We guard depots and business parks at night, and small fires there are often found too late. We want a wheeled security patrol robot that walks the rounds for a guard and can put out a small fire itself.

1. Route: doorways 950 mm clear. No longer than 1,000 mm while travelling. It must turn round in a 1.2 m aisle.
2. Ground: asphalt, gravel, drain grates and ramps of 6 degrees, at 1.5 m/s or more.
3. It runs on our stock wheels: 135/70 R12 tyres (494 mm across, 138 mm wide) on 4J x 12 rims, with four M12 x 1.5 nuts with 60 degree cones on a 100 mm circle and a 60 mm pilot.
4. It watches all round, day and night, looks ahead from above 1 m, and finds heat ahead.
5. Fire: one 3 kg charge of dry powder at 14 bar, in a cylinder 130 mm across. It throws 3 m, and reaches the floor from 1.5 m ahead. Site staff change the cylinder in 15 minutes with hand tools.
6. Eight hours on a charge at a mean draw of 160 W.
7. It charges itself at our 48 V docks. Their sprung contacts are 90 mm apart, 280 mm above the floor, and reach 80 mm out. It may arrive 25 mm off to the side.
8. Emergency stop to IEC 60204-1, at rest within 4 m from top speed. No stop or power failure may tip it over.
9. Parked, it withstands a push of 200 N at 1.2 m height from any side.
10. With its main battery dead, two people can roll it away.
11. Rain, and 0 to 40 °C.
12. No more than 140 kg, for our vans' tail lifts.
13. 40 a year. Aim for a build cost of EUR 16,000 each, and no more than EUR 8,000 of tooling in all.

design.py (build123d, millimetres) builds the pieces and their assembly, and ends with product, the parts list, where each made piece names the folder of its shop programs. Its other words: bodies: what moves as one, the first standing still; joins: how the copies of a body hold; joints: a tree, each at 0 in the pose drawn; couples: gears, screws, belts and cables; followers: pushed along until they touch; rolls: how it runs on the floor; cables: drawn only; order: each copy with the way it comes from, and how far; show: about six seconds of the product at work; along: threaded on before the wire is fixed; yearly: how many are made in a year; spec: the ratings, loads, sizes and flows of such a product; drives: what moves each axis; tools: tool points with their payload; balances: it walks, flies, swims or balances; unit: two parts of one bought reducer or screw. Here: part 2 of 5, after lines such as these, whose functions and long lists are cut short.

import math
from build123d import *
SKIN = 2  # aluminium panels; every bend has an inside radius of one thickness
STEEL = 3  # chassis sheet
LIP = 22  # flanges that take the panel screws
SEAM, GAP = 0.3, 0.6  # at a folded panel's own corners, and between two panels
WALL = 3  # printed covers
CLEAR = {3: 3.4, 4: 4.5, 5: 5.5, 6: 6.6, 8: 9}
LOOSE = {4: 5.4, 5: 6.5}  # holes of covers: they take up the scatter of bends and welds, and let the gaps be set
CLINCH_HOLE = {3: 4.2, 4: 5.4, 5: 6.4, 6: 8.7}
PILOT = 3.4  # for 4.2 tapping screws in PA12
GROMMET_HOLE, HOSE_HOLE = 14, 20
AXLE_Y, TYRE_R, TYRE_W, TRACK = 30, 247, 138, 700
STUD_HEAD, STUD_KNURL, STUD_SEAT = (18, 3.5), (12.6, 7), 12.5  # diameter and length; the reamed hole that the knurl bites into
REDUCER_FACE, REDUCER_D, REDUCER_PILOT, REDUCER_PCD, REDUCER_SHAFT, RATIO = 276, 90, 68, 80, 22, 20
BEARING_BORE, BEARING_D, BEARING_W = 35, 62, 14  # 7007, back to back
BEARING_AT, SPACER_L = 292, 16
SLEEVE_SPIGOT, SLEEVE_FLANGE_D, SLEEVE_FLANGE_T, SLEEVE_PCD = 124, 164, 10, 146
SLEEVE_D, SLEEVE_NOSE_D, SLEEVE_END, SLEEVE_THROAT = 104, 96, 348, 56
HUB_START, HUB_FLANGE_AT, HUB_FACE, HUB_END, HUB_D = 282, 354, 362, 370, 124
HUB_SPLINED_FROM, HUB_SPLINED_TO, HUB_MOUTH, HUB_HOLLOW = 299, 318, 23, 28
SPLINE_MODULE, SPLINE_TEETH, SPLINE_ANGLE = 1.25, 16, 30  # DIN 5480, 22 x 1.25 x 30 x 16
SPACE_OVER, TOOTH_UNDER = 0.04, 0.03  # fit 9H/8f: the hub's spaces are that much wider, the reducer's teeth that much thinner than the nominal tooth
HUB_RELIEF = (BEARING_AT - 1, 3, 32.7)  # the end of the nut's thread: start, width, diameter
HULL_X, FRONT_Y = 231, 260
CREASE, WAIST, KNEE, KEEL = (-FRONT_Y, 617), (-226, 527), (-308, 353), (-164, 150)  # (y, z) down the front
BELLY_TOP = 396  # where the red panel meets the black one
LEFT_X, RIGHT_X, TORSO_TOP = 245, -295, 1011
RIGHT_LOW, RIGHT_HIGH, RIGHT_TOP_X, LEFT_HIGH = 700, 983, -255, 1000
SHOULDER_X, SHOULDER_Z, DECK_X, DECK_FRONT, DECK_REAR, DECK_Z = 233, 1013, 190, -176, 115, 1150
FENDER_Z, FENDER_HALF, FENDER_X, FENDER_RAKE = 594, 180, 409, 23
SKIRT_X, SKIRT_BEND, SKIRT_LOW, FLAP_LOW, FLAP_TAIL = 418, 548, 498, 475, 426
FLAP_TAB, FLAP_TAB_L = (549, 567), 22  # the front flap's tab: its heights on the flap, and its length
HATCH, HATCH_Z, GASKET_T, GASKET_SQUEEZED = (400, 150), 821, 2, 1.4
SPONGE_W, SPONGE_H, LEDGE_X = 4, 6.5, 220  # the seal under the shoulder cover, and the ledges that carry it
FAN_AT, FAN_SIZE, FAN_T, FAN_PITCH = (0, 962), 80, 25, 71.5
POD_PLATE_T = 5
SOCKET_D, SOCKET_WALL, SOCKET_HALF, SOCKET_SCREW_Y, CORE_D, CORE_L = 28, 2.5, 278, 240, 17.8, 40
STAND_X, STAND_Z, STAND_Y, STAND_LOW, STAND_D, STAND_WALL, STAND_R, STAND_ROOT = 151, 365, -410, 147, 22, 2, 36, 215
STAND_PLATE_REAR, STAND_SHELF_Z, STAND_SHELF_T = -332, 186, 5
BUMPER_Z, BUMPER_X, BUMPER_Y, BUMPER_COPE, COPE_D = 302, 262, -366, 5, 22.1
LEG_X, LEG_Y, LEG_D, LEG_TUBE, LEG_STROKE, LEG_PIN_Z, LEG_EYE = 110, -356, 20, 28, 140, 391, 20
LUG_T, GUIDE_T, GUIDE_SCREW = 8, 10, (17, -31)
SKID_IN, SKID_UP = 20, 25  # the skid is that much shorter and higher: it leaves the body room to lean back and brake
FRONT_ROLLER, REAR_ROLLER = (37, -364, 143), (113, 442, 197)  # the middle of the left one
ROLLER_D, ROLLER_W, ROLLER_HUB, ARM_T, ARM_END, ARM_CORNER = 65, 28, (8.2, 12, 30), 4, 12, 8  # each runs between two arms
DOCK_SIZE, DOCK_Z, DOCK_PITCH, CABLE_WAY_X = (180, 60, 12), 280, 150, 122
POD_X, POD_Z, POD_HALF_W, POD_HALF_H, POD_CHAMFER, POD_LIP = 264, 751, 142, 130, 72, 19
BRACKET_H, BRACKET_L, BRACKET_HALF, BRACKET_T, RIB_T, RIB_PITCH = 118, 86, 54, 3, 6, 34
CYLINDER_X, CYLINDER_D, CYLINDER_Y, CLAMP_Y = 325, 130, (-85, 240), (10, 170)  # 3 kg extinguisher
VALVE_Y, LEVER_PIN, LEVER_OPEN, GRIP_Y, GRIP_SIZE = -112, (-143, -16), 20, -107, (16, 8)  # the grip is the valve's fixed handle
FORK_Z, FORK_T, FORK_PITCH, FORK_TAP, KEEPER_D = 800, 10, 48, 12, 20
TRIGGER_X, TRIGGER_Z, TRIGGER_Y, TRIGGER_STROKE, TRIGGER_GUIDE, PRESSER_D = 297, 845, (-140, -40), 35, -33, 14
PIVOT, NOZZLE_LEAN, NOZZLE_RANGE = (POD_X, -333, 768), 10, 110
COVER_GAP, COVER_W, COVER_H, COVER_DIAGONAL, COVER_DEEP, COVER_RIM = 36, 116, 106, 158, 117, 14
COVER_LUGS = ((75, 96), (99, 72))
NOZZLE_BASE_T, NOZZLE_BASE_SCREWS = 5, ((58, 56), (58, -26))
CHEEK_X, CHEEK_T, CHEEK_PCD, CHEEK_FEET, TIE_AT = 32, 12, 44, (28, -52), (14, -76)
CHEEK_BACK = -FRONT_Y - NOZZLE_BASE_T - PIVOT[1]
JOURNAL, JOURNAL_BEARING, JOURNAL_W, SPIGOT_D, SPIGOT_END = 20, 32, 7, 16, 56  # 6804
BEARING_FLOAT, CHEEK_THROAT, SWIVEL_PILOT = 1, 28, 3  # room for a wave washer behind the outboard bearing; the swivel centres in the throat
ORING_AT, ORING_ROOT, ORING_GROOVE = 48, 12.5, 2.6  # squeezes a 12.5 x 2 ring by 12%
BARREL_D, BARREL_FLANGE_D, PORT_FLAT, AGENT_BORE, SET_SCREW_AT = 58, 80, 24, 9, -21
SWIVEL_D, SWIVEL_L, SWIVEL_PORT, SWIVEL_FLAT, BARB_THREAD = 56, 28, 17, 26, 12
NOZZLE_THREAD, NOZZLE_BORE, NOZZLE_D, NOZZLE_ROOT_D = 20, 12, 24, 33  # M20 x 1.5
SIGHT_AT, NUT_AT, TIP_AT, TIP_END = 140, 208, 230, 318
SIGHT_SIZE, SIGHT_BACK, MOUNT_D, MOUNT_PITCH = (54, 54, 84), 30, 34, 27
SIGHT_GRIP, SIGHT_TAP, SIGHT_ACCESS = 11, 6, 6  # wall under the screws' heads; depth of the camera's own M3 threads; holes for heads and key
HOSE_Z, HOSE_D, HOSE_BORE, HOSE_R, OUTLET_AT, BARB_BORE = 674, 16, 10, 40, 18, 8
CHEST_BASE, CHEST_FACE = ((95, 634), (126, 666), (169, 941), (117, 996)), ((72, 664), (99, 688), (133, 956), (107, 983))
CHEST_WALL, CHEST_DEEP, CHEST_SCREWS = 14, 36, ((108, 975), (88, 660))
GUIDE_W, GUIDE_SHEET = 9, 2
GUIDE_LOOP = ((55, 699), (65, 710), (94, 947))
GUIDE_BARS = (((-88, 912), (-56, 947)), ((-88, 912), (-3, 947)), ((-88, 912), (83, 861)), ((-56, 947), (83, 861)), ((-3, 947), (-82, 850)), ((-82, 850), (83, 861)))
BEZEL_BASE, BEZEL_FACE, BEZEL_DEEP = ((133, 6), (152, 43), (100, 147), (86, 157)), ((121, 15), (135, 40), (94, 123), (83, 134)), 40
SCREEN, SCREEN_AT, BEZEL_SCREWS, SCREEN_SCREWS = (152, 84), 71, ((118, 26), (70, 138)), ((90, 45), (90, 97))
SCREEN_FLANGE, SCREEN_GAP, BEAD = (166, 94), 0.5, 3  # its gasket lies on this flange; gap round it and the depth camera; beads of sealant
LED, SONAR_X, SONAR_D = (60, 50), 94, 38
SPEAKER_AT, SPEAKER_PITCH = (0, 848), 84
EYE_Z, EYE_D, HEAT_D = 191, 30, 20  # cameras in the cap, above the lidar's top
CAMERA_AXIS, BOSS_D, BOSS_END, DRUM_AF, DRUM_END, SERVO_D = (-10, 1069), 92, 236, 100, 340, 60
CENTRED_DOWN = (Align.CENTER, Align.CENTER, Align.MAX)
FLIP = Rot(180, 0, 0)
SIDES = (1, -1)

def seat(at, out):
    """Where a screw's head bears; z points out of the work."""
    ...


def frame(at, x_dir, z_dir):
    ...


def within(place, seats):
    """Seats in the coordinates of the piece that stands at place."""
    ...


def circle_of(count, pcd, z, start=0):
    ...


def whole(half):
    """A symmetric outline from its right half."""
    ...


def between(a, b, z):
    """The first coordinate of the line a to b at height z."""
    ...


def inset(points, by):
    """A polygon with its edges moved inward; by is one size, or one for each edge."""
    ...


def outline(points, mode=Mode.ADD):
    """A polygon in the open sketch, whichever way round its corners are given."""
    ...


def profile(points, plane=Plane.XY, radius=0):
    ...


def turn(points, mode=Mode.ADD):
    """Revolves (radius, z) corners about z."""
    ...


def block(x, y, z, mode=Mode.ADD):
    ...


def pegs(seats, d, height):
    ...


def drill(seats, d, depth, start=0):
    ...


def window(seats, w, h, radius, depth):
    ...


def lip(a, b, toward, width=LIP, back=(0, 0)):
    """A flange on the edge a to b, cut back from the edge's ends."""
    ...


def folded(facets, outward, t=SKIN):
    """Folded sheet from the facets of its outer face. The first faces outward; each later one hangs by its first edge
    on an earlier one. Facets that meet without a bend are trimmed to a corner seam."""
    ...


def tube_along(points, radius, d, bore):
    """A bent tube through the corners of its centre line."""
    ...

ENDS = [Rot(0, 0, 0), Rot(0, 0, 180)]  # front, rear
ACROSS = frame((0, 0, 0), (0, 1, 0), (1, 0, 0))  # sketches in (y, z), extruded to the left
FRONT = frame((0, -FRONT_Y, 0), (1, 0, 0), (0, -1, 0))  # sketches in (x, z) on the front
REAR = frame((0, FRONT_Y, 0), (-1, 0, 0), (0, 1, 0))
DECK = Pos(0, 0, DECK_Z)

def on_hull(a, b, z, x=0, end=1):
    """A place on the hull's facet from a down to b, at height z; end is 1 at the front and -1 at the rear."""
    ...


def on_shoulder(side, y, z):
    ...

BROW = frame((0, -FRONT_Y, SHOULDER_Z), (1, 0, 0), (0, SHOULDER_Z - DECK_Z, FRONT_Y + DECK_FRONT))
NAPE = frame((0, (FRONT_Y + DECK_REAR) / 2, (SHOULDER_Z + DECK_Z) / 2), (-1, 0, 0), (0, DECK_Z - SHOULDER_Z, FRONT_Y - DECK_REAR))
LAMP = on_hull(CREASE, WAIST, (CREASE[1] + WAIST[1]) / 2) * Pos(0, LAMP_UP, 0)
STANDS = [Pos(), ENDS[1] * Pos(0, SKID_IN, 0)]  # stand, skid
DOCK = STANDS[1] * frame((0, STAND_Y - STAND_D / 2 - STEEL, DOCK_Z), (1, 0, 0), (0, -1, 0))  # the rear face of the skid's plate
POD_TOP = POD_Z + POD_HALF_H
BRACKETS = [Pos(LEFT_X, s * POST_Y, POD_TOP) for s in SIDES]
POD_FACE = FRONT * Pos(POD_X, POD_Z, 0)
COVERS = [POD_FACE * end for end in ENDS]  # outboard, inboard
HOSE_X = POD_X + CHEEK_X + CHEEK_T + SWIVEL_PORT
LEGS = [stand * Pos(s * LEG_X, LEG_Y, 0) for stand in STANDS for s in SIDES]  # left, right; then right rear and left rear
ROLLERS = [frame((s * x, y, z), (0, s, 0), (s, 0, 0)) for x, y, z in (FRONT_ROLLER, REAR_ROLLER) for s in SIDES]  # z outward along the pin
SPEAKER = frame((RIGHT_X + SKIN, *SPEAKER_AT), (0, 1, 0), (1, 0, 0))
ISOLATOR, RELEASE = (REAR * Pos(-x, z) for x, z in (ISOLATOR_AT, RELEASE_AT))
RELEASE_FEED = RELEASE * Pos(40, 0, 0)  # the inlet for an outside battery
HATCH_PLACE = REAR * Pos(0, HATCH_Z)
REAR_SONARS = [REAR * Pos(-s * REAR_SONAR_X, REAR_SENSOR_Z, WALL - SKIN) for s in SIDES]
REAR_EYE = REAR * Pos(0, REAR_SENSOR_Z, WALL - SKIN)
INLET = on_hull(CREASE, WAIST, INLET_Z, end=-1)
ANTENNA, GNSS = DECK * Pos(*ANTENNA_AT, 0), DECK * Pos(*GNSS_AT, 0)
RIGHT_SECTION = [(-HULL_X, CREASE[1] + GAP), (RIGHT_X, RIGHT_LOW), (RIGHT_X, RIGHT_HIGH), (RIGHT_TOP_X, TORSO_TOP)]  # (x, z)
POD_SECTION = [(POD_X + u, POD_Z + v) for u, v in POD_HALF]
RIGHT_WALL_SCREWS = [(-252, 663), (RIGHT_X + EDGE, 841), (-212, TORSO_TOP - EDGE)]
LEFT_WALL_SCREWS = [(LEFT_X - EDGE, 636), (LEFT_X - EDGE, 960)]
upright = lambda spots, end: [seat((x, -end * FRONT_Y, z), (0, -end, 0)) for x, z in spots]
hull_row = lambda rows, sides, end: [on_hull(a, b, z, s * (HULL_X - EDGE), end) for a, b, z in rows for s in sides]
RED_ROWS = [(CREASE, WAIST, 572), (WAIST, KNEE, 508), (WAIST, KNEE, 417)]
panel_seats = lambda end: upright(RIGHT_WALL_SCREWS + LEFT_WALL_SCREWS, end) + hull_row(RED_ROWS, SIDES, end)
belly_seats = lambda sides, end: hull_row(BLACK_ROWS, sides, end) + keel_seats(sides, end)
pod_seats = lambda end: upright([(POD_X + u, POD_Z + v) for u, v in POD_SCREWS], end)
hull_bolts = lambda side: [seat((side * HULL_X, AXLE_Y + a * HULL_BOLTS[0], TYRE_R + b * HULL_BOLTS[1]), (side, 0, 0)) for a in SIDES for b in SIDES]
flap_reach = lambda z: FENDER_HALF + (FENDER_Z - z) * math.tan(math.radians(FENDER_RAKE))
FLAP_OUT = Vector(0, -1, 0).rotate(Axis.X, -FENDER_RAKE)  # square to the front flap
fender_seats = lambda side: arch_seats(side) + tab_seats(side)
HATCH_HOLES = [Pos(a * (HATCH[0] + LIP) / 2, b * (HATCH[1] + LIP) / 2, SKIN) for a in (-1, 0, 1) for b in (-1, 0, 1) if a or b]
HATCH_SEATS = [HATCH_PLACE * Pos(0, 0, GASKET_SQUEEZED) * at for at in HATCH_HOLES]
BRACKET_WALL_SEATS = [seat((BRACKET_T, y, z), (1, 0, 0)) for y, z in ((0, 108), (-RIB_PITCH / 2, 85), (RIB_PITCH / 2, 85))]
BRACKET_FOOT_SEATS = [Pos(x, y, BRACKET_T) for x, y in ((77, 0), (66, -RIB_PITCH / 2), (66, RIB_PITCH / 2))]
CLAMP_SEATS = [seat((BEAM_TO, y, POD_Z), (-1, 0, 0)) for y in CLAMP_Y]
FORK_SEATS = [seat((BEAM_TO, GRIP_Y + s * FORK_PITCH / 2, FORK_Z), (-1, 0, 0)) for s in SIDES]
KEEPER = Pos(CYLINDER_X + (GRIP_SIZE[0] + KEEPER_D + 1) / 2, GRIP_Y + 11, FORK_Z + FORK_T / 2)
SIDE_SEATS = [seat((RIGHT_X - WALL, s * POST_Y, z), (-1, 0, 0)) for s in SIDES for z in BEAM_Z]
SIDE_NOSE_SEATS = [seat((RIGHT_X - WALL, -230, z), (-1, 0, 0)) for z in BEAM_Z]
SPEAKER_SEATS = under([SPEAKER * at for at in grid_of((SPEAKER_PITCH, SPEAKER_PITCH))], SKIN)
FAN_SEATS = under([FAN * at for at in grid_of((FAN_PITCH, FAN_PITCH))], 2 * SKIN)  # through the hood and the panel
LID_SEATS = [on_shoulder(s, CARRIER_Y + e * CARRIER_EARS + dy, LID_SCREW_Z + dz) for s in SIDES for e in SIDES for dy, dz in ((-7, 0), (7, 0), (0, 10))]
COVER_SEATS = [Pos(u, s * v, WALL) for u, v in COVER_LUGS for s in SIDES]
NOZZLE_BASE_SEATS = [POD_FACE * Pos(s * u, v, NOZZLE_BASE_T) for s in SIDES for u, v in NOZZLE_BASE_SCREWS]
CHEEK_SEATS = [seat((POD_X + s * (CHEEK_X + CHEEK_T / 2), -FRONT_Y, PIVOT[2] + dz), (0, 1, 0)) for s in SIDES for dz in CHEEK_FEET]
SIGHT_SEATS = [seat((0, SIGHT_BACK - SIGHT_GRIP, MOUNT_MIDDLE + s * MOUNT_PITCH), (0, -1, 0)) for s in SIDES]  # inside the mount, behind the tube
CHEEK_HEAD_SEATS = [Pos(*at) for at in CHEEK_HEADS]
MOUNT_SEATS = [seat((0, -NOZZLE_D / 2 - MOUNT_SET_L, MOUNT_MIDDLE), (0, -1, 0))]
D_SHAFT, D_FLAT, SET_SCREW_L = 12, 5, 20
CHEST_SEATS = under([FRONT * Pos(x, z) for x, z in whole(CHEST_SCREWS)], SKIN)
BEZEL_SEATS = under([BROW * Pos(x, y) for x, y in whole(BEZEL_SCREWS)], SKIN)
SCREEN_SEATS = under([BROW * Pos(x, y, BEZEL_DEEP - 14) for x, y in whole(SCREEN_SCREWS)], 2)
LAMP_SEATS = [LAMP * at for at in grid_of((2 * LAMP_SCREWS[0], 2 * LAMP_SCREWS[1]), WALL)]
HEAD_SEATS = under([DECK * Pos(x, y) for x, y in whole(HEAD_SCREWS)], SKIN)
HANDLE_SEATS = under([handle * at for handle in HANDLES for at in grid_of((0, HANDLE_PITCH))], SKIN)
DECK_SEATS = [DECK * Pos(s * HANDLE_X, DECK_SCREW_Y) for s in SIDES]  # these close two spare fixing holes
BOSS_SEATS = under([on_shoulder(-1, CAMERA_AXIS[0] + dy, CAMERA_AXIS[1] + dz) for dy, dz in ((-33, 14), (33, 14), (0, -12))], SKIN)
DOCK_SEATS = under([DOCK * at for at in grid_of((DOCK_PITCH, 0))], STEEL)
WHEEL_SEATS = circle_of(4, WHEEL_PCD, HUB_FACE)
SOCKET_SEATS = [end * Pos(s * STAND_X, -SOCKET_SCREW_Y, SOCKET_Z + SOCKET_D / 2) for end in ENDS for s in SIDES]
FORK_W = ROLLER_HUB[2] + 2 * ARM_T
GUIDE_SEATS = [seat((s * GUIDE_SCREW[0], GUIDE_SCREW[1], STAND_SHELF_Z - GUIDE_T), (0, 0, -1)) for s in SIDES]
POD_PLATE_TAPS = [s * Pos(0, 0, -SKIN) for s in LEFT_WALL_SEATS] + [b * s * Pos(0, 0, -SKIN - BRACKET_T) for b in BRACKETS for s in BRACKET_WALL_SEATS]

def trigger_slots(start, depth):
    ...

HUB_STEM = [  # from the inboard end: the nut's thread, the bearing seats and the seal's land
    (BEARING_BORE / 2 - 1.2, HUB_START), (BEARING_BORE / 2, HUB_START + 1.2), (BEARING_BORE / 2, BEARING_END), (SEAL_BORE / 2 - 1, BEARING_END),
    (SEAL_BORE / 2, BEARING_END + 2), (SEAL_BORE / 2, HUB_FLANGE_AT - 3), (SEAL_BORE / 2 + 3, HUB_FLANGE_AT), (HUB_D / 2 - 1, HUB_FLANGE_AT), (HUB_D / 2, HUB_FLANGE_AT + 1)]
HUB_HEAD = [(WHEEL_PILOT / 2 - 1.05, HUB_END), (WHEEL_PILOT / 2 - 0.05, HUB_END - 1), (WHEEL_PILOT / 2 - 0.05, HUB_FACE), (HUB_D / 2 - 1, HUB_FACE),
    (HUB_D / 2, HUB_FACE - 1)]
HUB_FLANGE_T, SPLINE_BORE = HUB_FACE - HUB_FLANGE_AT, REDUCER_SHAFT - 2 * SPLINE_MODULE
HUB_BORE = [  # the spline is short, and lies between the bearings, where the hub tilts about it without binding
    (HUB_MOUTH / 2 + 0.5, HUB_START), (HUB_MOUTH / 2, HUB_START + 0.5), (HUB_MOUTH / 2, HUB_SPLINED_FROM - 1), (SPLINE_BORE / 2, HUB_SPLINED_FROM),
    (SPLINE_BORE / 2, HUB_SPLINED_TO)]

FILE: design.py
def spline_flanks(tip, root, over, count=3):
    """So many points on each involute flank of the reducer's shaft, or of the hub's bore round it; over is added to the nominal tooth's thickness."""
    d, angle = SPLINE_MODULE * SPLINE_TEETH, math.radians(SPLINE_ANGLE)
    shift = (REDUCER_SHAFT - d - 1.1 * SPLINE_MODULE) / 2
    thick = math.pi * SPLINE_MODULE / 2 + 2 * shift * math.tan(angle) + over
    involute = lambda a: math.tan(a) - a
    half = lambda r: thick / d + involute(angle) - involute(math.acos(d / 2 * math.cos(angle) / r))
    radii = [(root + (tip - root) * k / (count - 1)) / 2 for k in range(count)]
    return [[(r * math.cos(a), r * math.sin(a)) for r in radii[::-s] for a in [2 * math.pi * k / SPLINE_TEETH + s * half(r)]] for k in range(SPLINE_TEETH) for s in (-1, 1)]


def spline(sizes, z):
    flanks = spline_flanks(*sizes)
    with BuildSketch(Plane.XY.offset(z)) as teeth:
        with BuildLine():
            for flank, following in zip(flanks, flanks[1:] + flanks[:1]):
                ThreePointArc(*flank)
                Line(flank[-1], following[0])
        make_face()
    return teeth.sketch


HUB_SPLINE = (REDUCER_SHAFT, SPLINE_BORE - 0.2, SPACE_OVER)
SHAFT_SPLINE = (REDUCER_SHAFT - 0.2 * SPLINE_MODULE, SPLINE_BORE - 0.2 * SPLINE_MODULE, -TOOTH_UNDER)


def make_hub_shaft():
    with BuildPart() as hub:
        turn(HUB_STEM + HUB_HEAD[::-1] + [(HUB_HOLLOW / 2 + 0.5, HUB_END), (HUB_HOLLOW / 2, HUB_END - 0.5), (HUB_HOLLOW / 2, HUB_SPLINED_TO)] + HUB_BORE[::-1])
        start, width, d = HUB_RELIEF
        turn([(d / 2, start), (BEARING_BORE, start), (BEARING_BORE, start + width), (d / 2, start + width)], Mode.SUBTRACT)
        extrude(spline(HUB_SPLINE, HUB_START), HUB_SPLINED_TO - HUB_START, mode=Mode.SUBTRACT)
        drill(WHEEL_SEATS, STUD_SEAT, HUB_FLANGE_T)
        drill(circle_of(4, REDUCER_PCD, HUB_FACE, 45), 12, HUB_FLANGE_T)  # the key reaches the reducer's screws through these
    return hub.part


def ring(bore, d, length):
    with BuildPart() as part:
        turn([(bore / 2, 0), (d / 2, 0), (d / 2, length), (bore / 2, length)])
    return part.part


INNER_SPACER, OUTER_SPACER, PRESSER_SIZE, TIE_D = (BEARING_BORE + 0.2, 42, SPACER_L), (SLEEVE_THROAT, BEARING_D - 0.2, SPACER_L), (6.2, PRESSER_D, 36), 14


SPACER_COLLAR, SPACER_NECK = SLEEVE_THROAT - 1, 5


def make_inner_spacer():
    """Ground to one length with the outer spacer, so that the hub's nut gives the bearings their own preload.
    Its collar keeps it within 0.5 of the axis, inside the outer spacer, until the shaft comes through."""
    bore, d, length = INNER_SPACER
    half = [(bore / 2, 0), (d / 2, 0), (d / 2, SPACER_NECK), (SPACER_COLLAR / 2, SPACER_NECK)]
    with BuildPart() as spacer:
        turn(half + [(r, length - z) for r, z in reversed(half)])
    return spacer.part


def make_outer_spacer():
    return ring(*OUTER_SPACER)


# ================================================================ hull and torso panels
def hull_side(side):
    front = [CREASE, WAIST, KNEE, KEEL]
    edge = inset(front + [(-y, z) for y, z in reversed(front)], [SKIN] * 7 + [0])
    web = [Vector(side * HULL_X, y, z) for y, z in edge]
    backs = [(2, 9), (9, 3), (3, 3), (3, 3), (3, 3), (3, 9), (9, 2)]
    screws = [s for end in SIDES for s in hull_row(RED_ROWS, [side], end) + belly_seats([side], end)]
    with BuildPart() as panel:
        add(folded([web, *(lip(a, b, (-side, 0, 0), back=back) for a, b, back in zip(web, web[1:], backs))], (side, 0, 0)))
        drill(screws, CLINCH_HOLE[5], SKIN, SKIN)
        drill(fender_seats(side), CLINCH_HOLE[5], SKIN, SKIN)
        drill(hull_bolts(side), LOOSE[5], SKIN)
        drill([seat((side * HULL_X, AXLE_Y, TYRE_R), (side, 0, 0))], SLEEVE_FLANGE_D + 4, SKIN)
    return panel.part


def make_left_hull_side():
    return hull_side(1)


def make_right_hull_side():
    with BuildPart() as panel:
        add(hull_side(1))
        mirror(about=Plane.YZ, mode=Mode.REPLACE)
    return panel.part


def make_left_fender():
    at = lambda x, s, z: (x, AXLE_Y + s * flap_reach(z), z)
    top = [at(HULL_X, -1, FENDER_Z), at(FENDER_X, -1, FENDER_Z), at(FENDER_X, 1, FENDER_Z), at(HULL_X, 1, FENDER_Z)]
    flap = [(HULL_X, FENDER_Z), (FENDER_X, FENDER_Z), (SKIRT_X, SKIRT_BEND), (SKIRT_X, SKIRT_LOW), (FENDER_X, FLAP_LOW), (338, FLAP_LOW), (HULL_X + 20, FLAP_LOW - 20),
        (HULL_X + 20, FLAP_TAIL), (HULL_X, FLAP_TAIL)]
    low, high = FLAP_TAB
    relief = [(HULL_X, low - SKIN), (HULL_X + SKIN, low - SKIN), (HULL_X + SKIN, high + SKIN), (HULL_X, high + SKIN)]
    band = lambda x0, z0, x1, z1: [at(x0, -1, z0), at(x0, 1, z0), at(x1, 1, z1), at(x1, -1, z1)]
    with BuildPart() as fender:
        add(folded([top, band(FENDER_X, FENDER_Z, SKIRT_X, SKIRT_BEND), band(SKIRT_X, SKIRT_BEND, SKIRT_X, SKIRT_LOW),
                    [at(x, 1, z) for x, z in flap], [at(x, -1, z) for x, z in flap + relief], lip(top[3], top[0], (0, 0, -1), 32, (6, 6)),
                    lip(at(HULL_X + SKIN, -1, low), at(HULL_X + SKIN, -1, high), FLAP_OUT, FLAP_TAB_L)], (0, 0, 1)))
        drill(fender_seats(1), LOOSE[5], SKIN)
    return fender.part


def make_right_fender():
    with BuildPart() as fender:
        add(make_left_fender())
        mirror(about=Plane.YZ, mode=Mode.REPLACE)
    return fender.part


def end_panel(end, left_edge, right_edge):
    """Front or rear: upright down to the crease, then in to the waist and out again."""
    face = [(x, -end * FRONT_Y, z) for x, z in [(-HULL_X, CREASE[1]), (HULL_X, CREASE[1]), *left_edge, (LEFT_X, LEFT_HIGH), (SHOULDER_X, TORSO_TOP),
        (RIGHT_TOP_X, TORSO_TOP), *right_edge]]
    band = lambda a, b: [(-HULL_X, end * a[0], a[1]), (HULL_X, end * a[0], a[1]), (HULL_X, end * b[0], b[1]), (-HULL_X, end * b[0], b[1])]
    with BuildPart() as panel:
        add(folded([face, band(CREASE, WAIST), band(WAIST, (between(WAIST, KNEE, BELLY_TOP + GAP), BELLY_TOP + GAP))], (0, -end, 0)))
        drill(panel_seats(end), LOOSE[5], SKIN)
    return panel.part


TILT_MOTOR_WINDOW = POD_FACE * Pos(-CHEEK_X - CHEEK_T - 18, PIVOT[2] - POD_Z - 8)
CHEST_WAY, SIGHT_WAY = FRONT * Pos(0, 900), FRONT * Pos(210, 668)  # for cables


def make_front_panel():
    tab = [(HULL_X + 4, POD_Z - POD_HALF_H), (POD_X, POD_Z - POD_HALF_H), (POD_X, POD_TOP), (LEFT_X, POD_TOP)]
    ear = lambda z: [(RIGHT_X, z + 11), (RIGHT_X - 5, z + 7), (RIGHT_X - 5, z - 7), (RIGHT_X, z - 11)]  # the side panel stands behind these
    with BuildPart() as panel:
        add(end_panel(1, tab, [(RIGHT_X, RIGHT_HIGH), *ear(966), *ear(756), (RIGHT_X, RIGHT_LOW)]))
        drill(CHEST_SEATS, LOOSE[4], SKIN)
        drill(LAMP_SEATS + [COVERS[1] * s for s in COVER_SEATS], CLINCH_HOLE[4], SKIN, WALL)
        drill(NOZZLE_BASE_SEATS[2:], CLINCH_HOLE[5], SKIN, NOZZLE_BASE_T)
        drill([TILT_MOTOR_WINDOW], 36, SKIN)
        window([LAMP], 230, 36, 12, SKIN)  # for the lamp's and the sensors' leads
        drill([CHEST_WAY, SIGHT_WAY], GROMMET_HOLE, SKIN)
    return panel.part


def make_rear_panel():
    with BuildPart() as panel:
        add(end_panel(-1, [(LEFT_X, CREASE[1] + 6)], [(RIGHT_X, RIGHT_HIGH), (RIGHT_X, RIGHT_LOW)]))
        window([HATCH_PLACE], *HATCH, 15, SKIN)
        drill(HATCH_SEATS, CLINCH_HOLE[5], SKIN, SKIN + GASKET_SQUEEZED)
        drill(FAN_SEATS, CLEAR[4], SKIN, SKIN)
        drill([ISOLATOR, RELEASE, RELEASE_FEED], 22.5, SKIN)
        drill(REAR_SONARS, SONAR_D + 0.6, WALL)
        drill([REAR_EYE], EYE_D + 0.6, WALL)
        window([REAR * Pos(-FAN_AT[0], FAN_AT[1] + 10 * k) for k in range(-3, 4)], 56, 6, 2.5, SKIN)
        window([INLET * Pos(14 * k, 0) for k in range(-6, 7)], 6, 50, 2.5, SKIN)  # air inlet, facing down
    return panel.part


def make_hatch():
    with BuildPart() as hatch:
        with BuildSketch():
            RectangleRounded(HATCH[0] + 2 * LIP, HATCH[1] + 2 * LIP, 12)
        extrude(amount=SKIN)
        drill(HATCH_HOLES, CLEAR[5], SKIN)
    return hatch.part


def make_hatch_gasket():
    with BuildPart() as gasket:
        with BuildSketch():
            RectangleRounded(HATCH[0] + 2 * LIP, HATCH[1] + 2 * LIP, 12)
            RectangleRounded(*HATCH, 15, mode=Mode.SUBTRACT)
        extrude(amount=GASKET_T)
        drill(HATCH_HOLES, CLEAR[5], GASKET_T)
    return gasket.part


BELLY_WAYS = [on_hull(KNEE, KEEL, 318, k * CABLE_WAY_X) for k in (1, -1, 0)]  # for the cables of two legs and of the dock contacts
REAR_WAYS = [ENDS[1] * way for way in BELLY_WAYS]


def make_belly_panel():
    """The front half; the rear one is the same, turned round."""
    line = [(between(WAIST, KNEE, BELLY_TOP), BELLY_TOP), KNEE, KEEL, (-GAP / 2, KEEL[1])]
    band = lambda a, b: [(-HULL_X, *a), (HULL_X, *a), (HULL_X, *b), (-HULL_X, *b)]
    above, below = on_hull(WAIST, KNEE, STAND_Z + 15), on_hull(KNEE, KEEL, STAND_Z - 21)
    slot = [tuple((at * Pos(0, 0, depth)).position)[1:] for at, depth in ((above, 12), (above, -8), (below, -8), (below, 20))]
    with BuildPart() as panel:
        add(folded([band(a, b) for a, b in zip(line, line[1:])], (0, -1, 0)))
        drill(belly_seats(SIDES, 1), LOOSE[5], SKIN)
        drill(BELLY_WAYS, GROMMET_HOLE, SKIN)
        for s in SIDES:  # the stand's tubes pass here
            extrude(profile(slot, Plane.YZ.offset(s * STAND_X)), STAND_D / 2 + 2, both=True, mode=Mode.SUBTRACT)
    return panel.part


WALL_Y = FRONT_Y - SKIN


def lengthwise(section, half=WALL_Y):
    """Facets that run the torso's length, through (x, z) corners."""
    return [[(a[0], -half, a[1]), (a[0], half, a[1]), (b[0], half, b[1]), (b[0], -half, b[1])] for a, b in zip(section, section[1:])]


def end_lips(facet, toward, width=LIP, back=(3, 3)):
    return [lip(facet[0], facet[3], toward, width, back), lip(facet[1], facet[2], toward, width, back)]


def make_right_wall():
    slope, wall, chamfer = lengthwise(RIGHT_SECTION)
    ledge = [(RIGHT_TOP_X, -WALL_Y), (RIGHT_TOP_X, WALL_Y), (-198, WALL_Y), (-198, WALL_Y - 36), (-LEDGE_X, WALL_Y - 46), (-LEDGE_X, 46 - WALL_Y), (-198, 36 - WALL_Y),
        (-198, -WALL_Y)]
    top = [(x, y, TORSO_TOP) for x, y in ledge]
    up_slope = (RIGHT_LOW - RIGHT_SECTION[0][1], 0, -HULL_X - RIGHT_X)
    with BuildPart() as panel:
        add(folded([slope, wall, chamfer, top, *end_lips(slope, up_slope, back=(18, 10)), *end_lips(wall, (1, 0, 0), back=(10, 14)),
                    lip(top[1], top[2], (0, 0, -1), back=(14, 0)), lip(top[0], top[7], (0, 0, -1), back=(14, 0))], (-1, 0, 0)))
        drill([s for end in SIDES for s in upright(RIGHT_WALL_SCREWS, end)], CLINCH_HOLE[5], SKIN, SKIN)
        drill(SIDE_SEATS, LOOSE[5], SKIN, WALL)
        drill(SIDE_NOSE_SEATS, CLINCH_HOLE[5], SKIN, WALL)
        drill(SPEAKER_SEATS, CLEAR[4], SKIN)
        drill([SPEAKER], SPEAKER_PITCH, SKIN)
    return panel.part


POD_WAY = seat((LEFT_X, 20, 835), (1, 0, 0))  # for the trigger's cable


def make_left_wall():
    low = CREASE[1] + GAP
    wall, crown, ledge = lengthwise([(LEFT_X, low), (LEFT_X, LEFT_HIGH), (SHOULDER_X, TORSO_TOP), (LEDGE_X, TORSO_TOP)])
    with BuildPart() as panel:
        add(folded([wall, crown, ledge, lip(wall[0], wall[1], (-1, 0, 0), LEFT_X - HULL_X + SKIN, (6, 6)), *end_lips(wall, (-1, 0, 0), back=(5, 12))], (1, 0, 0)))
        drill([s for end in SIDES for s in upright(LEFT_WALL_SCREWS, end)], CLINCH_HOLE[5], SKIN, SKIN)
        drill([s * Pos(0, 0, SKIN) for s in POD_PLATE_TAPS], CLEAR[5], SKIN)
        drill(CLAMP_SEATS, CLEAR[8], SKIN, POD_PLATE_T)
        drill(FORK_SEATS, CLEAR[5], SKIN, POD_PLATE_T)
        trigger_slots(POD_PLATE_T, SKIN)
        drill([POD_WAY], GROMMET_HOLE, SKIN)
    return panel.part


DECK_CORNERS = [(-DECK_X, DECK_FRONT, DECK_Z), (DECK_X, DECK_FRONT, DECK_Z), (DECK_X, DECK_REAR, DECK_Z), (-DECK_X, DECK_REAR, DECK_Z)]
SHOULDER_CORNERS = [(a * SHOULDER_X, b * FRONT_Y, SHOULDER_Z) for a, b in ((-1, -1), (1, -1), (1, 1), (-1, 1))]
SHOULDER_SLOPES = (BROW, NAPE, *(on_shoulder(s, 0, SHOULDER_Z) for s in SIDES))


def shoulder_sheet():
    deck, foot = DECK_CORNERS, SHOULDER_CORNERS
    return folded([deck, *([deck[k - 1], deck[k], foot[k], foot[k - 1]] for k in range(4))], (0, 0, 1))


def make_hip_seal(corner):
    """A bead of sealant inside one of the shoulder cover's four hips. It fills the seam, and the relief where the bends meet."""
    top, foot = Vector(DECK_CORNERS[corner]), Vector(SHOULDER_CORNERS[corner])
    with BuildPart() as bead:
        pegs([seat(foot, top - foot)], 4 * BEAD, (top - foot).length + 2 * BEAD)
        for slope in (DECK, *SHOULDER_SLOPES):
            split(bisect_by=Plane(slope * Pos(0, 0, -SKIN / 2)), keep=Keep.BOTTOM)
        split(bisect_by=Plane.XY.offset(TORSO_TOP + SPONGE_H), keep=Keep.TOP)
        add(shoulder_sheet(), mode=Mode.SUBTRACT)
    return bead.part


def make_shoulder_cover():
    with BuildPart() as cover:
        add(shoulder_sheet())
        drill(LID_SEATS + BEZEL_SEATS + HEAD_SEATS, LOOSE[4], SKIN)
        drill(HANDLE_SEATS + BOSS_SEATS, CLEAR[4], SKIN)
        drill(DECK_SEATS, CLINCH_HOLE[4], SKIN)
        drill([ANTENNA, GNSS], 12.5, SKIN)
        drill([NAPE], 22.5, SKIN)  # 22 mm stop button
        drill([on_shoulder(-1, CAMERA_AXIS[0], CAMERA_AXIS[1] + 26)], 36, SKIN)  # cable ways
        window([DECK * Pos(0, -40)], 150, 150, 20, SKIN)
        window([BROW * Pos(0, SCREEN_AT)], 100, 50, 15, SKIN)
    return cover.part


# ================================================================ pod
def make_pod_shell():
    """Comes off sideways with its brackets and its rear cover, and lays the extinguisher bare."""
    section = [(LEFT_X, POD_Z - POD_HALF_H), *POD_SECTION, (LEFT_X, POD_TOP)]
    facets = lengthwise(section)
    inward = lambda facet: (Vector(facet[3]) - Vector(facet[0])).cross(Vector(0, 1, 0))
    widths, backs = (LIP, POD_LIP, LIP, POD_LIP, LIP), ((0, 13), (13, 13), (13, 13), (13, 13), (13, 0))
    with BuildPart() as shell:
        add(folded(facets + [f for facet, width, back in zip(facets, widths, backs) for f in end_lips(facet, inward(facet), width, back)], (0, 0, -1)))
        drill(pod_seats(1) + pod_seats(-1), CLINCH_HOLE[5], SKIN, SKIN)
        drill([COVERS[0] * s for s in COVER_SEATS], 16, SKIN, WALL + SKIN)  # clear of the pod front's nuts
        drill([b * s for b in BRACKETS for s in BRACKET_FOOT_SEATS], CLINCH_HOLE[5], SKIN, BRACKET_T)
    return shell.part


HOSE_WAY = FRONT * Pos(HOSE_X, HOSE_Z)


def make_pod_front():
    with BuildPart() as plate:
        extrude(profile([(POD_X + GAP, POD_Z - POD_HALF_H), *POD_SECTION, (POD_X + GAP, POD_TOP)], Plane(FRONT), 2), -SKIN)
        drill(pod_seats(1), LOOSE[5], SKIN)
        drill([COVERS[0] * s for s in COVER_SEATS], CLINCH_HOLE[4], SKIN, WALL)
        drill(NOZZLE_BASE_SEATS[:2], CLINCH_HOLE[5], SKIN, NOZZLE_BASE_T)
        drill([HOSE_WAY], HOSE_HOLE, SKIN)
    return plate.part


def make_pod_cover():
    """Closes the pod at the rear."""
    edge = inset([(LEFT_X + GAP, POD_Z - POD_HALF_H), *POD_SECTION, (LEFT_X + GAP, POD_TOP)], [-3] * 5 + [0])
    with BuildPart() as plate:
        extrude(profile([(-x, z) for x, z in edge], Plane(REAR), 2), -SKIN)
        drill(pod_seats(-1), LOOSE[5], SKIN)
    return plate.part


def make_pod_bracket():
    back = [(0, y, z) for y, z in whole([(BRACKET_HALF, 0), (BRACKET_HALF, BRACKET_H - 23), (BRACKET_HALF - 20, BRACKET_H)])]
    foot = [(0, -BRACKET_HALF, 0), (0, BRACKET_HALF, 0), (BRACKET_L - 20, BRACKET_HALF, 0), (BRACKET_L, BRACKET_HALF - 24, 0), (BRACKET_L, 24 - BRACKET_HALF, 0),
        (BRACKET_L - 20, -BRACKET_HALF, 0)]
    with BuildPart() as bracket:
        add(folded([back, foot], (-1, 0, 0), BRACKET_T))
        drill(BRACKET_WALL_SEATS + BRACKET_FOOT_SEATS, LOOSE[5], BRACKET_T)
    return bracket.part


RIBS = [b * frame((BRACKET_T, k * RIB_PITCH + RIB_T / 2, BRACKET_T), (1, 0, 0), (0, -1, 0)) for b in BRACKETS for k in (-1, 0, 1)]


def make_bracket_rib():
    with BuildPart() as rib:
        with BuildSketch():
            outline([(4, 0), (67, 0), (67, 2), (2, 97), (0, 97), (0, 4)])
            with Locations((22, 36)):
                SlotOverall(42, 6, rotation=-55, mode=Mode.SUBTRACT)
        extrude(amount=RIB_T)
    return rib.part


def make_trigger_presser():
    return ring(*PRESSER_SIZE)

def make_valve_fork():
    """Holds the valve's fixed handle: it places the extinguisher along and about its axis, and takes the trigger's push."""
    root, tine, slot, end = FORK_PITCH / 2 + 8, 18, GRIP_SIZE[1] / 2 + 0.2, KEEPER.position.X + KEEPER_D / 2
    half = [(LEFT_X, root), (LEFT_X + 20, root), (CYLINDER_X - 25, tine), (end, tine), (end, slot + 2), (end - 6, slot), (CYLINDER_X - GRIP_SIZE[0] / 2 - 0.5, slot)]
    with BuildPart() as fork:
        extrude(profile([(x, GRIP_Y + s * y) for s in SIDES for x, y in half[::s]], Plane.XY.offset(FORK_Z - FORK_T / 2)), FORK_T)
        drill(FORK_SEATS, 5, FORK_TAP, POD_PLATE_T + SKIN)
        drill([KEEPER], 5, FORK_T)
    return fork.part


# ================================================================ nozzle
def make_nozzle_base():
    reach = COVER_H - WALL - 2  # it fills the gap between the covers, up to their rims
    with BuildPart() as base:
        extrude(profile(whole([(36, -reach), (47, -72), (47, -46), (68, -37), (68, 66), (48, reach)]), Plane(POD_FACE), 6), NOZZLE_BASE_T)
        drill(NOZZLE_BASE_SEATS, LOOSE[5], NOZZLE_BASE_T)
        drill(CHEEK_SEATS, CLEAR[5], NOZZLE_BASE_T)
        with Locations(*CHEEK_SEATS):
            Cone(CLEAR[5] / 2, 5.6, 5.6 - CLEAR[5] / 2, align=CENTRED_DOWN, mode=Mode.SUBTRACT)
        window([TILT_MOTOR_WINDOW * Pos(-7, 0, NOZZLE_BASE_T)], 50, 54, 8, NOZZLE_BASE_T)
    return base.part


CHEEK_OUTLINE, CHEEK_CORNER = [(-34, -56), (-4, -88), (CHEEK_BACK, -88), (CHEEK_BACK, 44), (-34, 44)], 5
CHEEK_TAPS = circle_of(4, CHEEK_PCD, CHEEK_T, 45)
CHEEK_FOOT_TAPS = [seat((CHEEK_BACK, dz, CHEEK_T / 2), (1, 0, 0)) for dz in CHEEK_FEET]
CHEEK_FOOT_DEPTH, CHEEK_HEAD_TAP = 14, 8


def cheek_of(seat_depth):
    """z = 0 is the face toward the hub. The bearing's outer ring slides into its seat (H7)."""
    with BuildPart() as cheek:
        extrude(profile(CHEEK_OUTLINE, radius=CHEEK_CORNER), CHEEK_T)
        turn([(0, 0), (JOURNAL_BEARING / 2 + 0.4, 0), (JOURNAL_BEARING / 2, 0.4), (JOURNAL_BEARING / 2, seat_depth), (CHEEK_THROAT / 2, seat_depth),
            (CHEEK_THROAT / 2, CHEEK_T), (0, CHEEK_T)], Mode.SUBTRACT)
        drill(CHEEK_TAPS, 4, CHEEK_T)
        drill([Pos(*TIE_AT, CHEEK_T)], CLEAR[5], CHEEK_T)
        drill(CHEEK_FOOT_TAPS, 5, CHEEK_FOOT_DEPTH)
    return cheek.part


def make_outboard_cheek():
    return cheek_of(JOURNAL_W + BEARING_FLOAT)


def make_inboard_cheek():
    with BuildPart() as cheek:
        add(cheek_of(JOURNAL_W))
        mirror(about=Plane.XY, mode=Mode.REPLACE)
        drill(CHEEK_HEAD_SEATS, 3, CHEEK_HEAD_TAP)
    return cheek.part


TIE_TAP = 14


def make_tie_bar():
    with BuildPart() as bar:
        Cylinder(TIE_D / 2, 2 * CHEEK_X)
        drill([Pos(0, 0, CHEEK_X), FLIP * Pos(0, 0, CHEEK_X)], 5, TIE_TAP)
    return bar.part


JOURNAL_END = CHEEK_X + JOURNAL_W
HUB_INBOARD = [(JOURNAL / 2 - 0.5, -JOURNAL_END), (JOURNAL / 2, 0.5 - JOURNAL_END), (JOURNAL / 2, -CHEEK_X), (11.5, -CHEEK_X), (11.5, 1.5 - CHEEK_X),
               (BARREL_FLANGE_D / 2 - 0.5, 1.5 - CHEEK_X), (BARREL_FLANGE_D / 2, 2 - CHEEK_X), (BARREL_FLANGE_D / 2, 6.5 - CHEEK_X)]
HUB_OUTBOARD = [(SPIGOT_D / 2 - 0.55, SPIGOT_END), (SPIGOT_D / 2 - 0.05, SPIGOT_END - 1.5), (SPIGOT_D / 2 - 0.05, JOURNAL_END), (JOURNAL / 2 - 0.5, JOURNAL_END),
    (JOURNAL / 2, JOURNAL_END - 0.5),
                (JOURNAL / 2, CHEEK_X), (11.5, CHEEK_X), (11.5, CHEEK_X - 1.5), (BARREL_D / 2 - 1, CHEEK_X - 1.5), (BARREL_D / 2, CHEEK_X - 2.5),
                (BARREL_D / 2, 6.5 - CHEEK_X)]
D_SHAFT_BORE, AGENT_DEPTH, PORT_TAP, PORT_DEPTH = 24, 52, 26, 29
HUB_PORT = seat((0, PORT_FLAT, 0), (0, 1, 0))


def make_nozzle_hub():
    """Turns about z. The agent comes in along the spigot and leaves by the port."""
    with BuildPart() as hub:
        turn([(0, -JOURNAL_END), *HUB_INBOARD, *HUB_OUTBOARD[::-1], (0, SPIGOT_END)])
        turn([(ORING_ROOT / 2, ORING_AT), (SPIGOT_D, ORING_AT), (SPIGOT_D, ORING_AT + ORING_GROOVE), (ORING_ROOT / 2, ORING_AT + ORING_GROOVE)], Mode.SUBTRACT)
        drill([Pos(0, 0, SPIGOT_END)], AGENT_BORE, AGENT_DEPTH)
        drill([FLIP * Pos(0, 0, JOURNAL_END)], D_SHAFT, D_SHAFT_BORE)
        drill([HUB_PORT * FLIP], 36, BARREL_D)
        drill([HUB_PORT], NOZZLE_THREAD, PORT_TAP)
        drill([HUB_PORT], NOZZLE_THREAD - 1.5, PORT_DEPTH)
        drill([seat((0, -BARREL_D / 2, SET_SCREW_AT), (0, -1, 0))], 8, BARREL_D / 2)
    return hub.part


TUBE_FOOT, TUBE_TOP = PORT_FLAT - 23, TIP_AT + 21
NOZZLE_ROOT = [(NOZZLE_THREAD / 2 - 1.2, TUBE_FOOT), (NOZZLE_THREAD / 2, TUBE_FOOT + 1.2), (NOZZLE_THREAD / 2, PORT_FLAT), (17.5, PORT_FLAT), (17.5, 50)]
NOZZLE_STEM = [(NOZZLE_THREAD / 2 - 1.2, TUBE_TOP), (NOZZLE_THREAD / 2, TUBE_TOP - 1.2), (NOZZLE_THREAD / 2, NUT_AT), (NOZZLE_D / 2 - 0.02, NUT_AT),
    (NOZZLE_D / 2 - 0.02, SIGHT_AT - 8),
               (NOZZLE_ROOT_D / 2, 72), (NOZZLE_ROOT_D / 2, 51), (17.5, 50)]
NOZZLE_RELIEFS, NOZZLE_GROOVE = ((PORT_FLAT - 3, 3, 17.6), (NUT_AT, 3, 17.6)), (40, 4, 30)  # start, width, diameter


def make_nozzle_tube():
    with BuildPart() as tube:
        turn([(NOZZLE_BORE / 2, TUBE_FOOT), *NOZZLE_ROOT, *NOZZLE_STEM[-2::-1], (NOZZLE_BORE / 2, TUBE_TOP)])
        for start, width, d in (*NOZZLE_RELIEFS, NOZZLE_GROOVE):
            turn([(d / 2, start), (20, start), (20, start + width), (d / 2, start + width)], Mode.SUBTRACT)
    return tube.part


TIP_NOSE = [(12, TIP_END), (13, TIP_END - 1), (13, TIP_END - 12), (16, TIP_END - 24), (16, TIP_END - 27), (19, TIP_END - 28), (19, TIP_END - 31)]
TIP_BODY = [(15, TIP_AT), (17.5, TIP_AT + 8), (17.5, TIP_END - 32), (19, TIP_END - 31)]
TIP_TAP, TIP_JET, TIP_MOUTH = 24, 6, (18, 12)  # the jet is the narrowest place of the agent's way
TIP_FLATS, TIP_NOTCH = (32, 20), (10, 6)  # across and long; wide and deep


def make_nozzle_tip():
    with BuildPart() as tip:
        turn([(TIP_JET / 2, TIP_AT), *TIP_BODY, *TIP_NOSE[-2::-1], (TIP_JET / 2, TIP_END)])
        drill([Pos(0, 0, TIP_AT) * FLIP], NOZZLE_THREAD, TIP_TAP)
        drill([Pos(0, 0, TIP_AT) * FLIP], NOZZLE_THREAD - 1.5, TIP_TAP + 5)
        drill([Pos(0, 0, TIP_END)], *TIP_MOUTH)
        block((-TIP_NOTCH[0] / 2, TIP_NOTCH[0] / 2), (-20, 20), (TIP_END - TIP_NOTCH[1], TIP_END), Mode.SUBTRACT)
        with BuildSketch(Plane.XY.offset(TIP_AT)):
            Circle(TIP_FLATS[0])
            RegularPolygon(TIP_FLATS[0] / 2, 6, major_radius=False, mode=Mode.SUBTRACT)
        extrude(amount=TIP_FLATS[1], mode=Mode.SUBTRACT)
    return tip.part


SWIVEL_HOLES, SWIVEL_BORE = circle_of(4, CHEEK_PCD, SWIVEL_L, 45), 22
SWIVEL_INLET = seat((0, -SWIVEL_FLAT, SWIVEL_PORT), (0, -1, 0))
SWIVEL_FACE = [(CHEEK_THROAT / 2 - 0.51, -SWIVEL_PILOT), (CHEEK_THROAT / 2 - 0.01, 0.5 - SWIVEL_PILOT), (CHEEK_THROAT / 2 - 0.01, 0), (SWIVEL_D / 2, 0)]
SWIVEL_GLAND = [(SPIGOT_D / 2 + 0.6, -SWIVEL_PILOT), (SPIGOT_D / 2, 1.5 - SWIVEL_PILOT), (SPIGOT_D / 2, SWIVEL_BORE)]


def make_swivel():
    with BuildPart() as swivel:
        turn([*SWIVEL_FACE, (SWIVEL_D / 2, SWIVEL_L), (0, SWIVEL_L), (0, SWIVEL_BORE), *SWIVEL_GLAND[::-1]])
        drill(SWIVEL_HOLES, CLEAR[4], SWIVEL_L)
        drill([SWIVEL_INLET * FLIP], 18, 10)
        drill([SWIVEL_INLET], 12, BARB_THREAD + 2.5)
        drill([SWIVEL_INLET], 10.5, BARB_THREAD + 5)
        drill([SWIVEL_INLET], AGENT_BORE, SWIVEL_FLAT)
    return swivel.part


def cover_body(wall):
    """The faceted solid of a nozzle cover: x outward from the nozzle, z forward."""
    reach, deep = COVER_DIAGONAL - wall * math.sqrt(2), COVER_DEEP - wall
    front = [(COVER_GAP - wall, -COVER_H), (reach - COVER_H, -COVER_H), (COVER_W - wall, COVER_W - wall - reach), (COVER_W - wall, reach - COVER_W + wall),
        (reach - COVER_H, COVER_H), (COVER_GAP - wall, COVER_H)]
    side = inset(whole([(COVER_H, 0), (COVER_H, COVER_RIM), (85, 89), (60, COVER_DEEP)]), [wall] * 7 + [0])
    plan = inset([(0, 0), (COVER_W, 0), (COVER_W, 90), (61, COVER_DEEP), (0, COVER_DEEP)], [0, wall, wall, wall, 0])
    with BuildPart() as body:
        extrude(profile(front), deep)
        extrude(profile(side, Plane.YZ), 2 * COVER_W, both=True, mode=Mode.INTERSECT)
        extrude(profile(plan, Plane.XZ), 2 * COVER_H, both=True, mode=Mode.INTERSECT)
    return body.part


def make_nozzle_cover():
    with BuildPart() as cover:
        add(cover_body(0))
        with BuildSketch():
            for u, v in COVER_LUGS:
                for s in SIDES:
                    SlotCenterPoint((u - 5, s * (v - 5)), (u, s * v), 17)
            for s in SIDES:
                outline([(u + du, s * (v + du)) for (u, v), du in zip(COVER_LUGS + COVER_LUGS[::-1], (0, 0, -10, -10))])
        extrude(amount=WALL)
        add(cover_body(WALL), mode=Mode.SUBTRACT)
        for s in SIDES:  # the rims of the two covers meet above and below the nozzle
            block((GAP / 2, COVER_GAP), (s * (COVER_H - WALL), s * COVER_H), (0, COVER_RIM))
        drill(COVER_SEATS, LOOSE[4], WALL)
    return cover.part


def make_sight_mount():
    with BuildPart() as mount:
        with BuildSketch(Plane.XY.offset(SIGHT_AT)):
            Circle(MOUNT_D / 2)
            Rectangle(MOUNT_D, SIGHT_BACK, align=(Align.CENTER, Align.MIN))
        extrude(amount=NUT_AT - SIGHT_AT)
        drill([Pos(0, 0, NUT_AT)], NOZZLE_D, NUT_AT - SIGHT_AT)
        drill(MOUNT_SEATS, 5, MOUNT_D / 2)
        drill([s * FLIP for s in SIGHT_SEATS], SIGHT_ACCESS, MOUNT_D + SIGHT_BACK)
        drill(SIGHT_SEATS, CLEAR[3], SIGHT_GRIP)
    return mount.part


# ================================================================ stand and skid
def bow_path(y, low):
    half = [(STAND_X, -STAND_ROOT, STAND_Z), (STAND_X, y, STAND_Z), (STAND_X, y, low)]
    return half + [(-x, *rest) for x, *rest in reversed(half)]


STAND_PATH, SKID_PATH = bow_path(STAND_Y, STAND_LOW), bow_path(STAND_Y + SKID_IN, STAND_LOW + SKID_UP)
BUMPER_PATH = [(STAND_X + BUMPER_COPE, STAND_Y, 0), (BUMPER_X, STAND_Y, 0), (BUMPER_X, BUMPER_Y, 0)]
BUMPERS = [Pos(0, 0, BUMPER_Z) * Rot(0, turned, 0) for turned in (0, 180)]
BUMPER_ENDS = [bumper * seat(BUMPER_PATH[-1], (0, 1, 0)) for bumper in BUMPERS]
STAND_TOP, STAND_SHELF_REAR = STAND_Z + STAND_D / 2 + STEEL, LEG_Y - LEG_EYE - 2


def bow_along(path):
    with BuildPart() as bow:
        add(tube_along(path, STAND_R, STAND_D, STAND_D - 2 * STAND_WALL))
        drill(SOCKET_SEATS[:2], CLEAR[6], SOCKET_D / 2)
    return bow.part


def make_stand_frame():
    return bow_along(STAND_PATH)


def make_skid():
    return bow_along(SKID_PATH)


CORES = [end * frame((s * STAND_X, -STAND_ROOT, STAND_Z), (1, 0, 0), (0, -1, 0)) for end in ENDS for s in SIDES]
CORE_TAP = seat((0, CORE_D / 2, SOCKET_SCREW_Y - STAND_ROOT), (0, 1, 0))


def make_tube_core():
    """Welded into each end of a bow, and tapped for the socket's screw."""
    with BuildPart() as core:
        turn([(0, 0), (CORE_D / 2, 0), (CORE_D / 2, CORE_L - 1), (CORE_D / 2 - 1, CORE_L), (0, CORE_L)])
        drill([CORE_TAP], 6, CORE_D)
    return core.part


def make_bumper():
    with BuildPart() as bumper:
        add(tube_along(BUMPER_PATH, STAND_R, STAND_D, STAND_D - 2 * STAND_WALL))
        drill([Pos(STAND_X, STAND_Y, STAND_D)], COPE_D, 2 * STAND_D)  # coped to the frame's upright
    return bumper.part


def plate_over(bow_low):
    """Wrapped over a bow, out to the middle of its tubes."""
    inner, low = STAND_R + STAND_D / 2, bow_low - 6
    front = STAND_Y - STAND_D / 2 - STEEL
    with BuildPart() as plate:
        with BuildSketch(Plane.YZ):
            with Locations((front, STAND_TOP)):
                RectangleRounded(STAND_Z, STAND_Z, inner + STEEL, align=(Align.MIN, Align.MAX))
            with Locations((front + STEEL, STAND_TOP - STEEL)):
                RectangleRounded(STAND_Z, STAND_Z, inner, align=(Align.MIN, Align.MAX), mode=Mode.SUBTRACT)
            outline([(front, low), (STAND_PLATE_REAR, low), (STAND_PLATE_REAR, STAND_TOP), (front, STAND_TOP)], Mode.INTERSECT)
        extrude(amount=STAND_X, both=True)
        fillet(plate.edges().filter_by(Axis.Y).group_by(Axis.Z)[0], STAND_R + 4)
        with Locations(*[leg * Pos(0, 0, STAND_TOP) for leg in LEGS[:2]]):  # the actuators' eyes come up through these
            Box(LEG_EYE + 1, LEG_EYE + 1, 20, mode=Mode.SUBTRACT)
    return plate.part


def make_stand_plate():
    return plate_over(STAND_LOW)


def make_skid_plate():
    """Carries the rear legs as the stand plate does the front ones, and the dock contacts."""
    with BuildPart() as plate:
        add(plate_over(STAND_LOW + SKID_UP))
        drill(within(STANDS[1], DOCK_SEATS), CLEAR[5], STEEL)
        drill(within(STANDS[1], [DOCK]), 22.5, STEEL)
    return plate.part


def make_stand_shelf():
    near, far = STAND_Y - STAND_D / 2, STAND_SHELF_REAR
    inner = STAND_X - STAND_D / 2 - 1
    with BuildPart() as shelf:
        extrude(profile(whole([(inner, near), (inner, STAND_Y + STAND_D / 2), (STAND_X + 10, STAND_Y + STAND_D / 2), (STAND_X + 10, far)]),
            Plane.XY.offset(STAND_SHELF_Z)), STAND_SHELF_T)
        drill([leg * s for leg in LEGS[:2] for s in GUIDE_SEATS], 5, STAND_SHELF_T, GUIDE_T)
    return shelf.part


LUGS = [leg * frame((0, -LEG_EYE / 2, LEG_PIN_Z), (1, 0, 0), (0, -1, 0)) for leg in LEGS]


def make_leg_lug():
    with BuildPart() as lug:
        with BuildSketch():
            Circle(11)
            outline([(-13, STAND_TOP - LEG_PIN_Z), (13, STAND_TOP - LEG_PIN_Z), (11, 0), (-11, 0)])
            Circle(CLEAR[8] / 2, mode=Mode.SUBTRACT)
        extrude(amount=LUG_T)
    return lug.part


def make_leg_guide():
    with BuildPart() as guide:
        extrude(profile([(-25, -39), (25, -39), (25, 22), (-25, 22)], Plane.XY.offset(STAND_SHELF_Z), 6), -GUIDE_T)
        drill([Pos(0, 0, STAND_SHELF_Z)], LEG_TUBE + 0.3, GUIDE_T)
        drill(GUIDE_SEATS, 6, GUIDE_T)
    return guide.part


ARMS = [Pos(roller.position.X + s * (FORK_W - ARM_T) / 2 - ARM_T / 2, 0, 0) for roller in ROLLERS for s in SIDES]  # four at the front, four at the rear


def arm_of(root, pin):
    """Stands across x, from x = 0. root: the (y, z) corners where it is welded on, from above to below."""
    y, z = pin[1:]
    with BuildPart() as arm:
        with BuildSketch(Plane(ACROSS)) as sketch:
            outline([*root, (y - ARM_END / 2, z - ARM_END), (y + ARM_END, z - ARM_END), (y + ARM_END, z + ARM_END)])
            fillet(sketch.vertices().group_by(Axis.X)[-1], ARM_CORNER)
        extrude(amount=ARM_T)
        drill([ACROSS * Pos(y, z, ARM_T)], CLEAR[8], ARM_T)
    return arm.part


def make_front_arm():
    """Welded to the stand's shelf and plate, and coped to its lower tube."""
    plate, over = STAND_Y - STAND_D / 2, STAND_LOW + STAND_D / 2
    with BuildPart() as arm:
        add(arm_of([(STAND_SHELF_REAR, STAND_SHELF_Z), (plate, STAND_SHELF_Z), (plate, over), (STAND_Y, over), (STAND_Y, STAND_LOW)], FRONT_ROLLER))
        drill([ACROSS * Pos(STAND_Y, STAND_LOW, ARM_T)], COPE_D, ARM_T)
        drill([ACROSS * Pos(STAND_Y + 22, STAND_LOW + 19, ARM_T)], 20, ARM_T)
    return arm.part


def make_rear_arm():
    """Welded on the skid plate, where the skid's corner and the shelf back it."""
    return arm_of([(DOCK.position.Y, STAND_SHELF_Z + SKID_UP + 14), (DOCK.position.Y, STAND_LOW + SKID_UP + 3)], REAR_ROLLER)


def make_roller():
    with BuildPart() as roller:
        Cylinder(ROLLER_D / 2, ROLLER_W)
        fillet(roller.edges().filter_by(GeomType.CIRCLE), 4)
        Cylinder(ROLLER_HUB[1] / 2 + 0.05, ROLLER_W, mode=Mode.SUBTRACT)
    return roller.part


# ================================================================ faceted covers
def faceted(levels):
    """A solid through (height, outline) levels, with flat facets between them."""
    with BuildPart() as body:
        loft([profile(points, Plane.XY.offset(z)) for z, points in levels], ruled=True)
    return body.part


def bosses(seats, through, height, depth=12):
    """Bosses with pilot holes for tapping screws that come through a wall or lug."""
    feet = [s * Pos(0, 0, -through) for s in seats]
    pegs([s * FLIP for s in feet], 10, height)
    drill(feet, PILOT, depth)


def guide_sketch(width):
    with BuildSketch() as lines:
        outline(inset(whole(GUIDE_LOOP), -width / 2))
        outline(inset(whole(GUIDE_LOOP), width / 2), Mode.SUBTRACT)
        for a, b in GUIDE_BARS:
            SlotCenterPoint(((a[0] + b[0]) / 2, (a[1] + b[1]) / 2), b, width - 2)
    return lines.sketch


CHEST_LAMP = FRONT * Pos(0, (GUIDE_LOOP[0][1] + GUIDE_LOOP[2][1]) / 2, CHEST_DEEP - WALL - 1)


def make_chest_panel():
    base, face = whole(CHEST_BASE), whole(CHEST_FACE)
    body = faceted([(0, base), (CHEST_WALL, base), (CHEST_DEEP, face)])
    with BuildPart() as chest:
        add(body)
        add(faceted([(0, inset(base, WALL)), (CHEST_WALL - 2, inset(base, WALL)), (CHEST_DEEP - WALL - 1, inset(face, 1))]), mode=Mode.SUBTRACT)
        bosses(within(FRONT, CHEST_SEATS), SKIN, CHEST_DEEP)
        add(body, mode=Mode.INTERSECT)
        extrude(Pos(0, 0, CHEST_DEEP) * guide_sketch(GUIDE_W + 1), -1.5, mode=Mode.SUBTRACT)
        # under the guide the nylon is 1 thick and unpainted, so that the lamp behind shines through
        extrude(Pos(0, 0, CHEST_DEEP - WALL - 1) * guide_sketch(GUIDE_W - 2), 1.5, mode=Mode.SUBTRACT)
    return chest.part


def make_light_guide():
    """Opal acrylic, lit from behind to show the robot's state."""
    with BuildPart() as guide:
        extrude(guide_sketch(GUIDE_W), GUIDE_SHEET)
    return guide.part


def make_screen_bezel():
    base, face = whole(BEZEL_BASE), whole(BEZEL_FACE)
    with BuildPart() as bezel:
        add(faceted([(0, base), (BEZEL_DEEP, face)]))
        add(faceted([(0, inset(base, WALL + 0.5)), (BEZEL_DEEP - WALL, inset(face, WALL - 0.5))]), mode=Mode.SUBTRACT)
        bosses(within(BROW, BEZEL_SEATS), SKIN, BEZEL_DEEP)
        bosses(within(BROW, SCREEN_SEATS), 2, 12)
        add(faceted([(0, base), (BEZEL_DEEP, face)]), mode=Mode.INTERSECT)
        window([Pos(0, SCREEN_AT, BEZEL_DEEP)], SCREEN[0] + 2 * SCREEN_GAP, SCREEN[1] + 2 * SCREEN_GAP, 1, WALL)
    return bezel.part
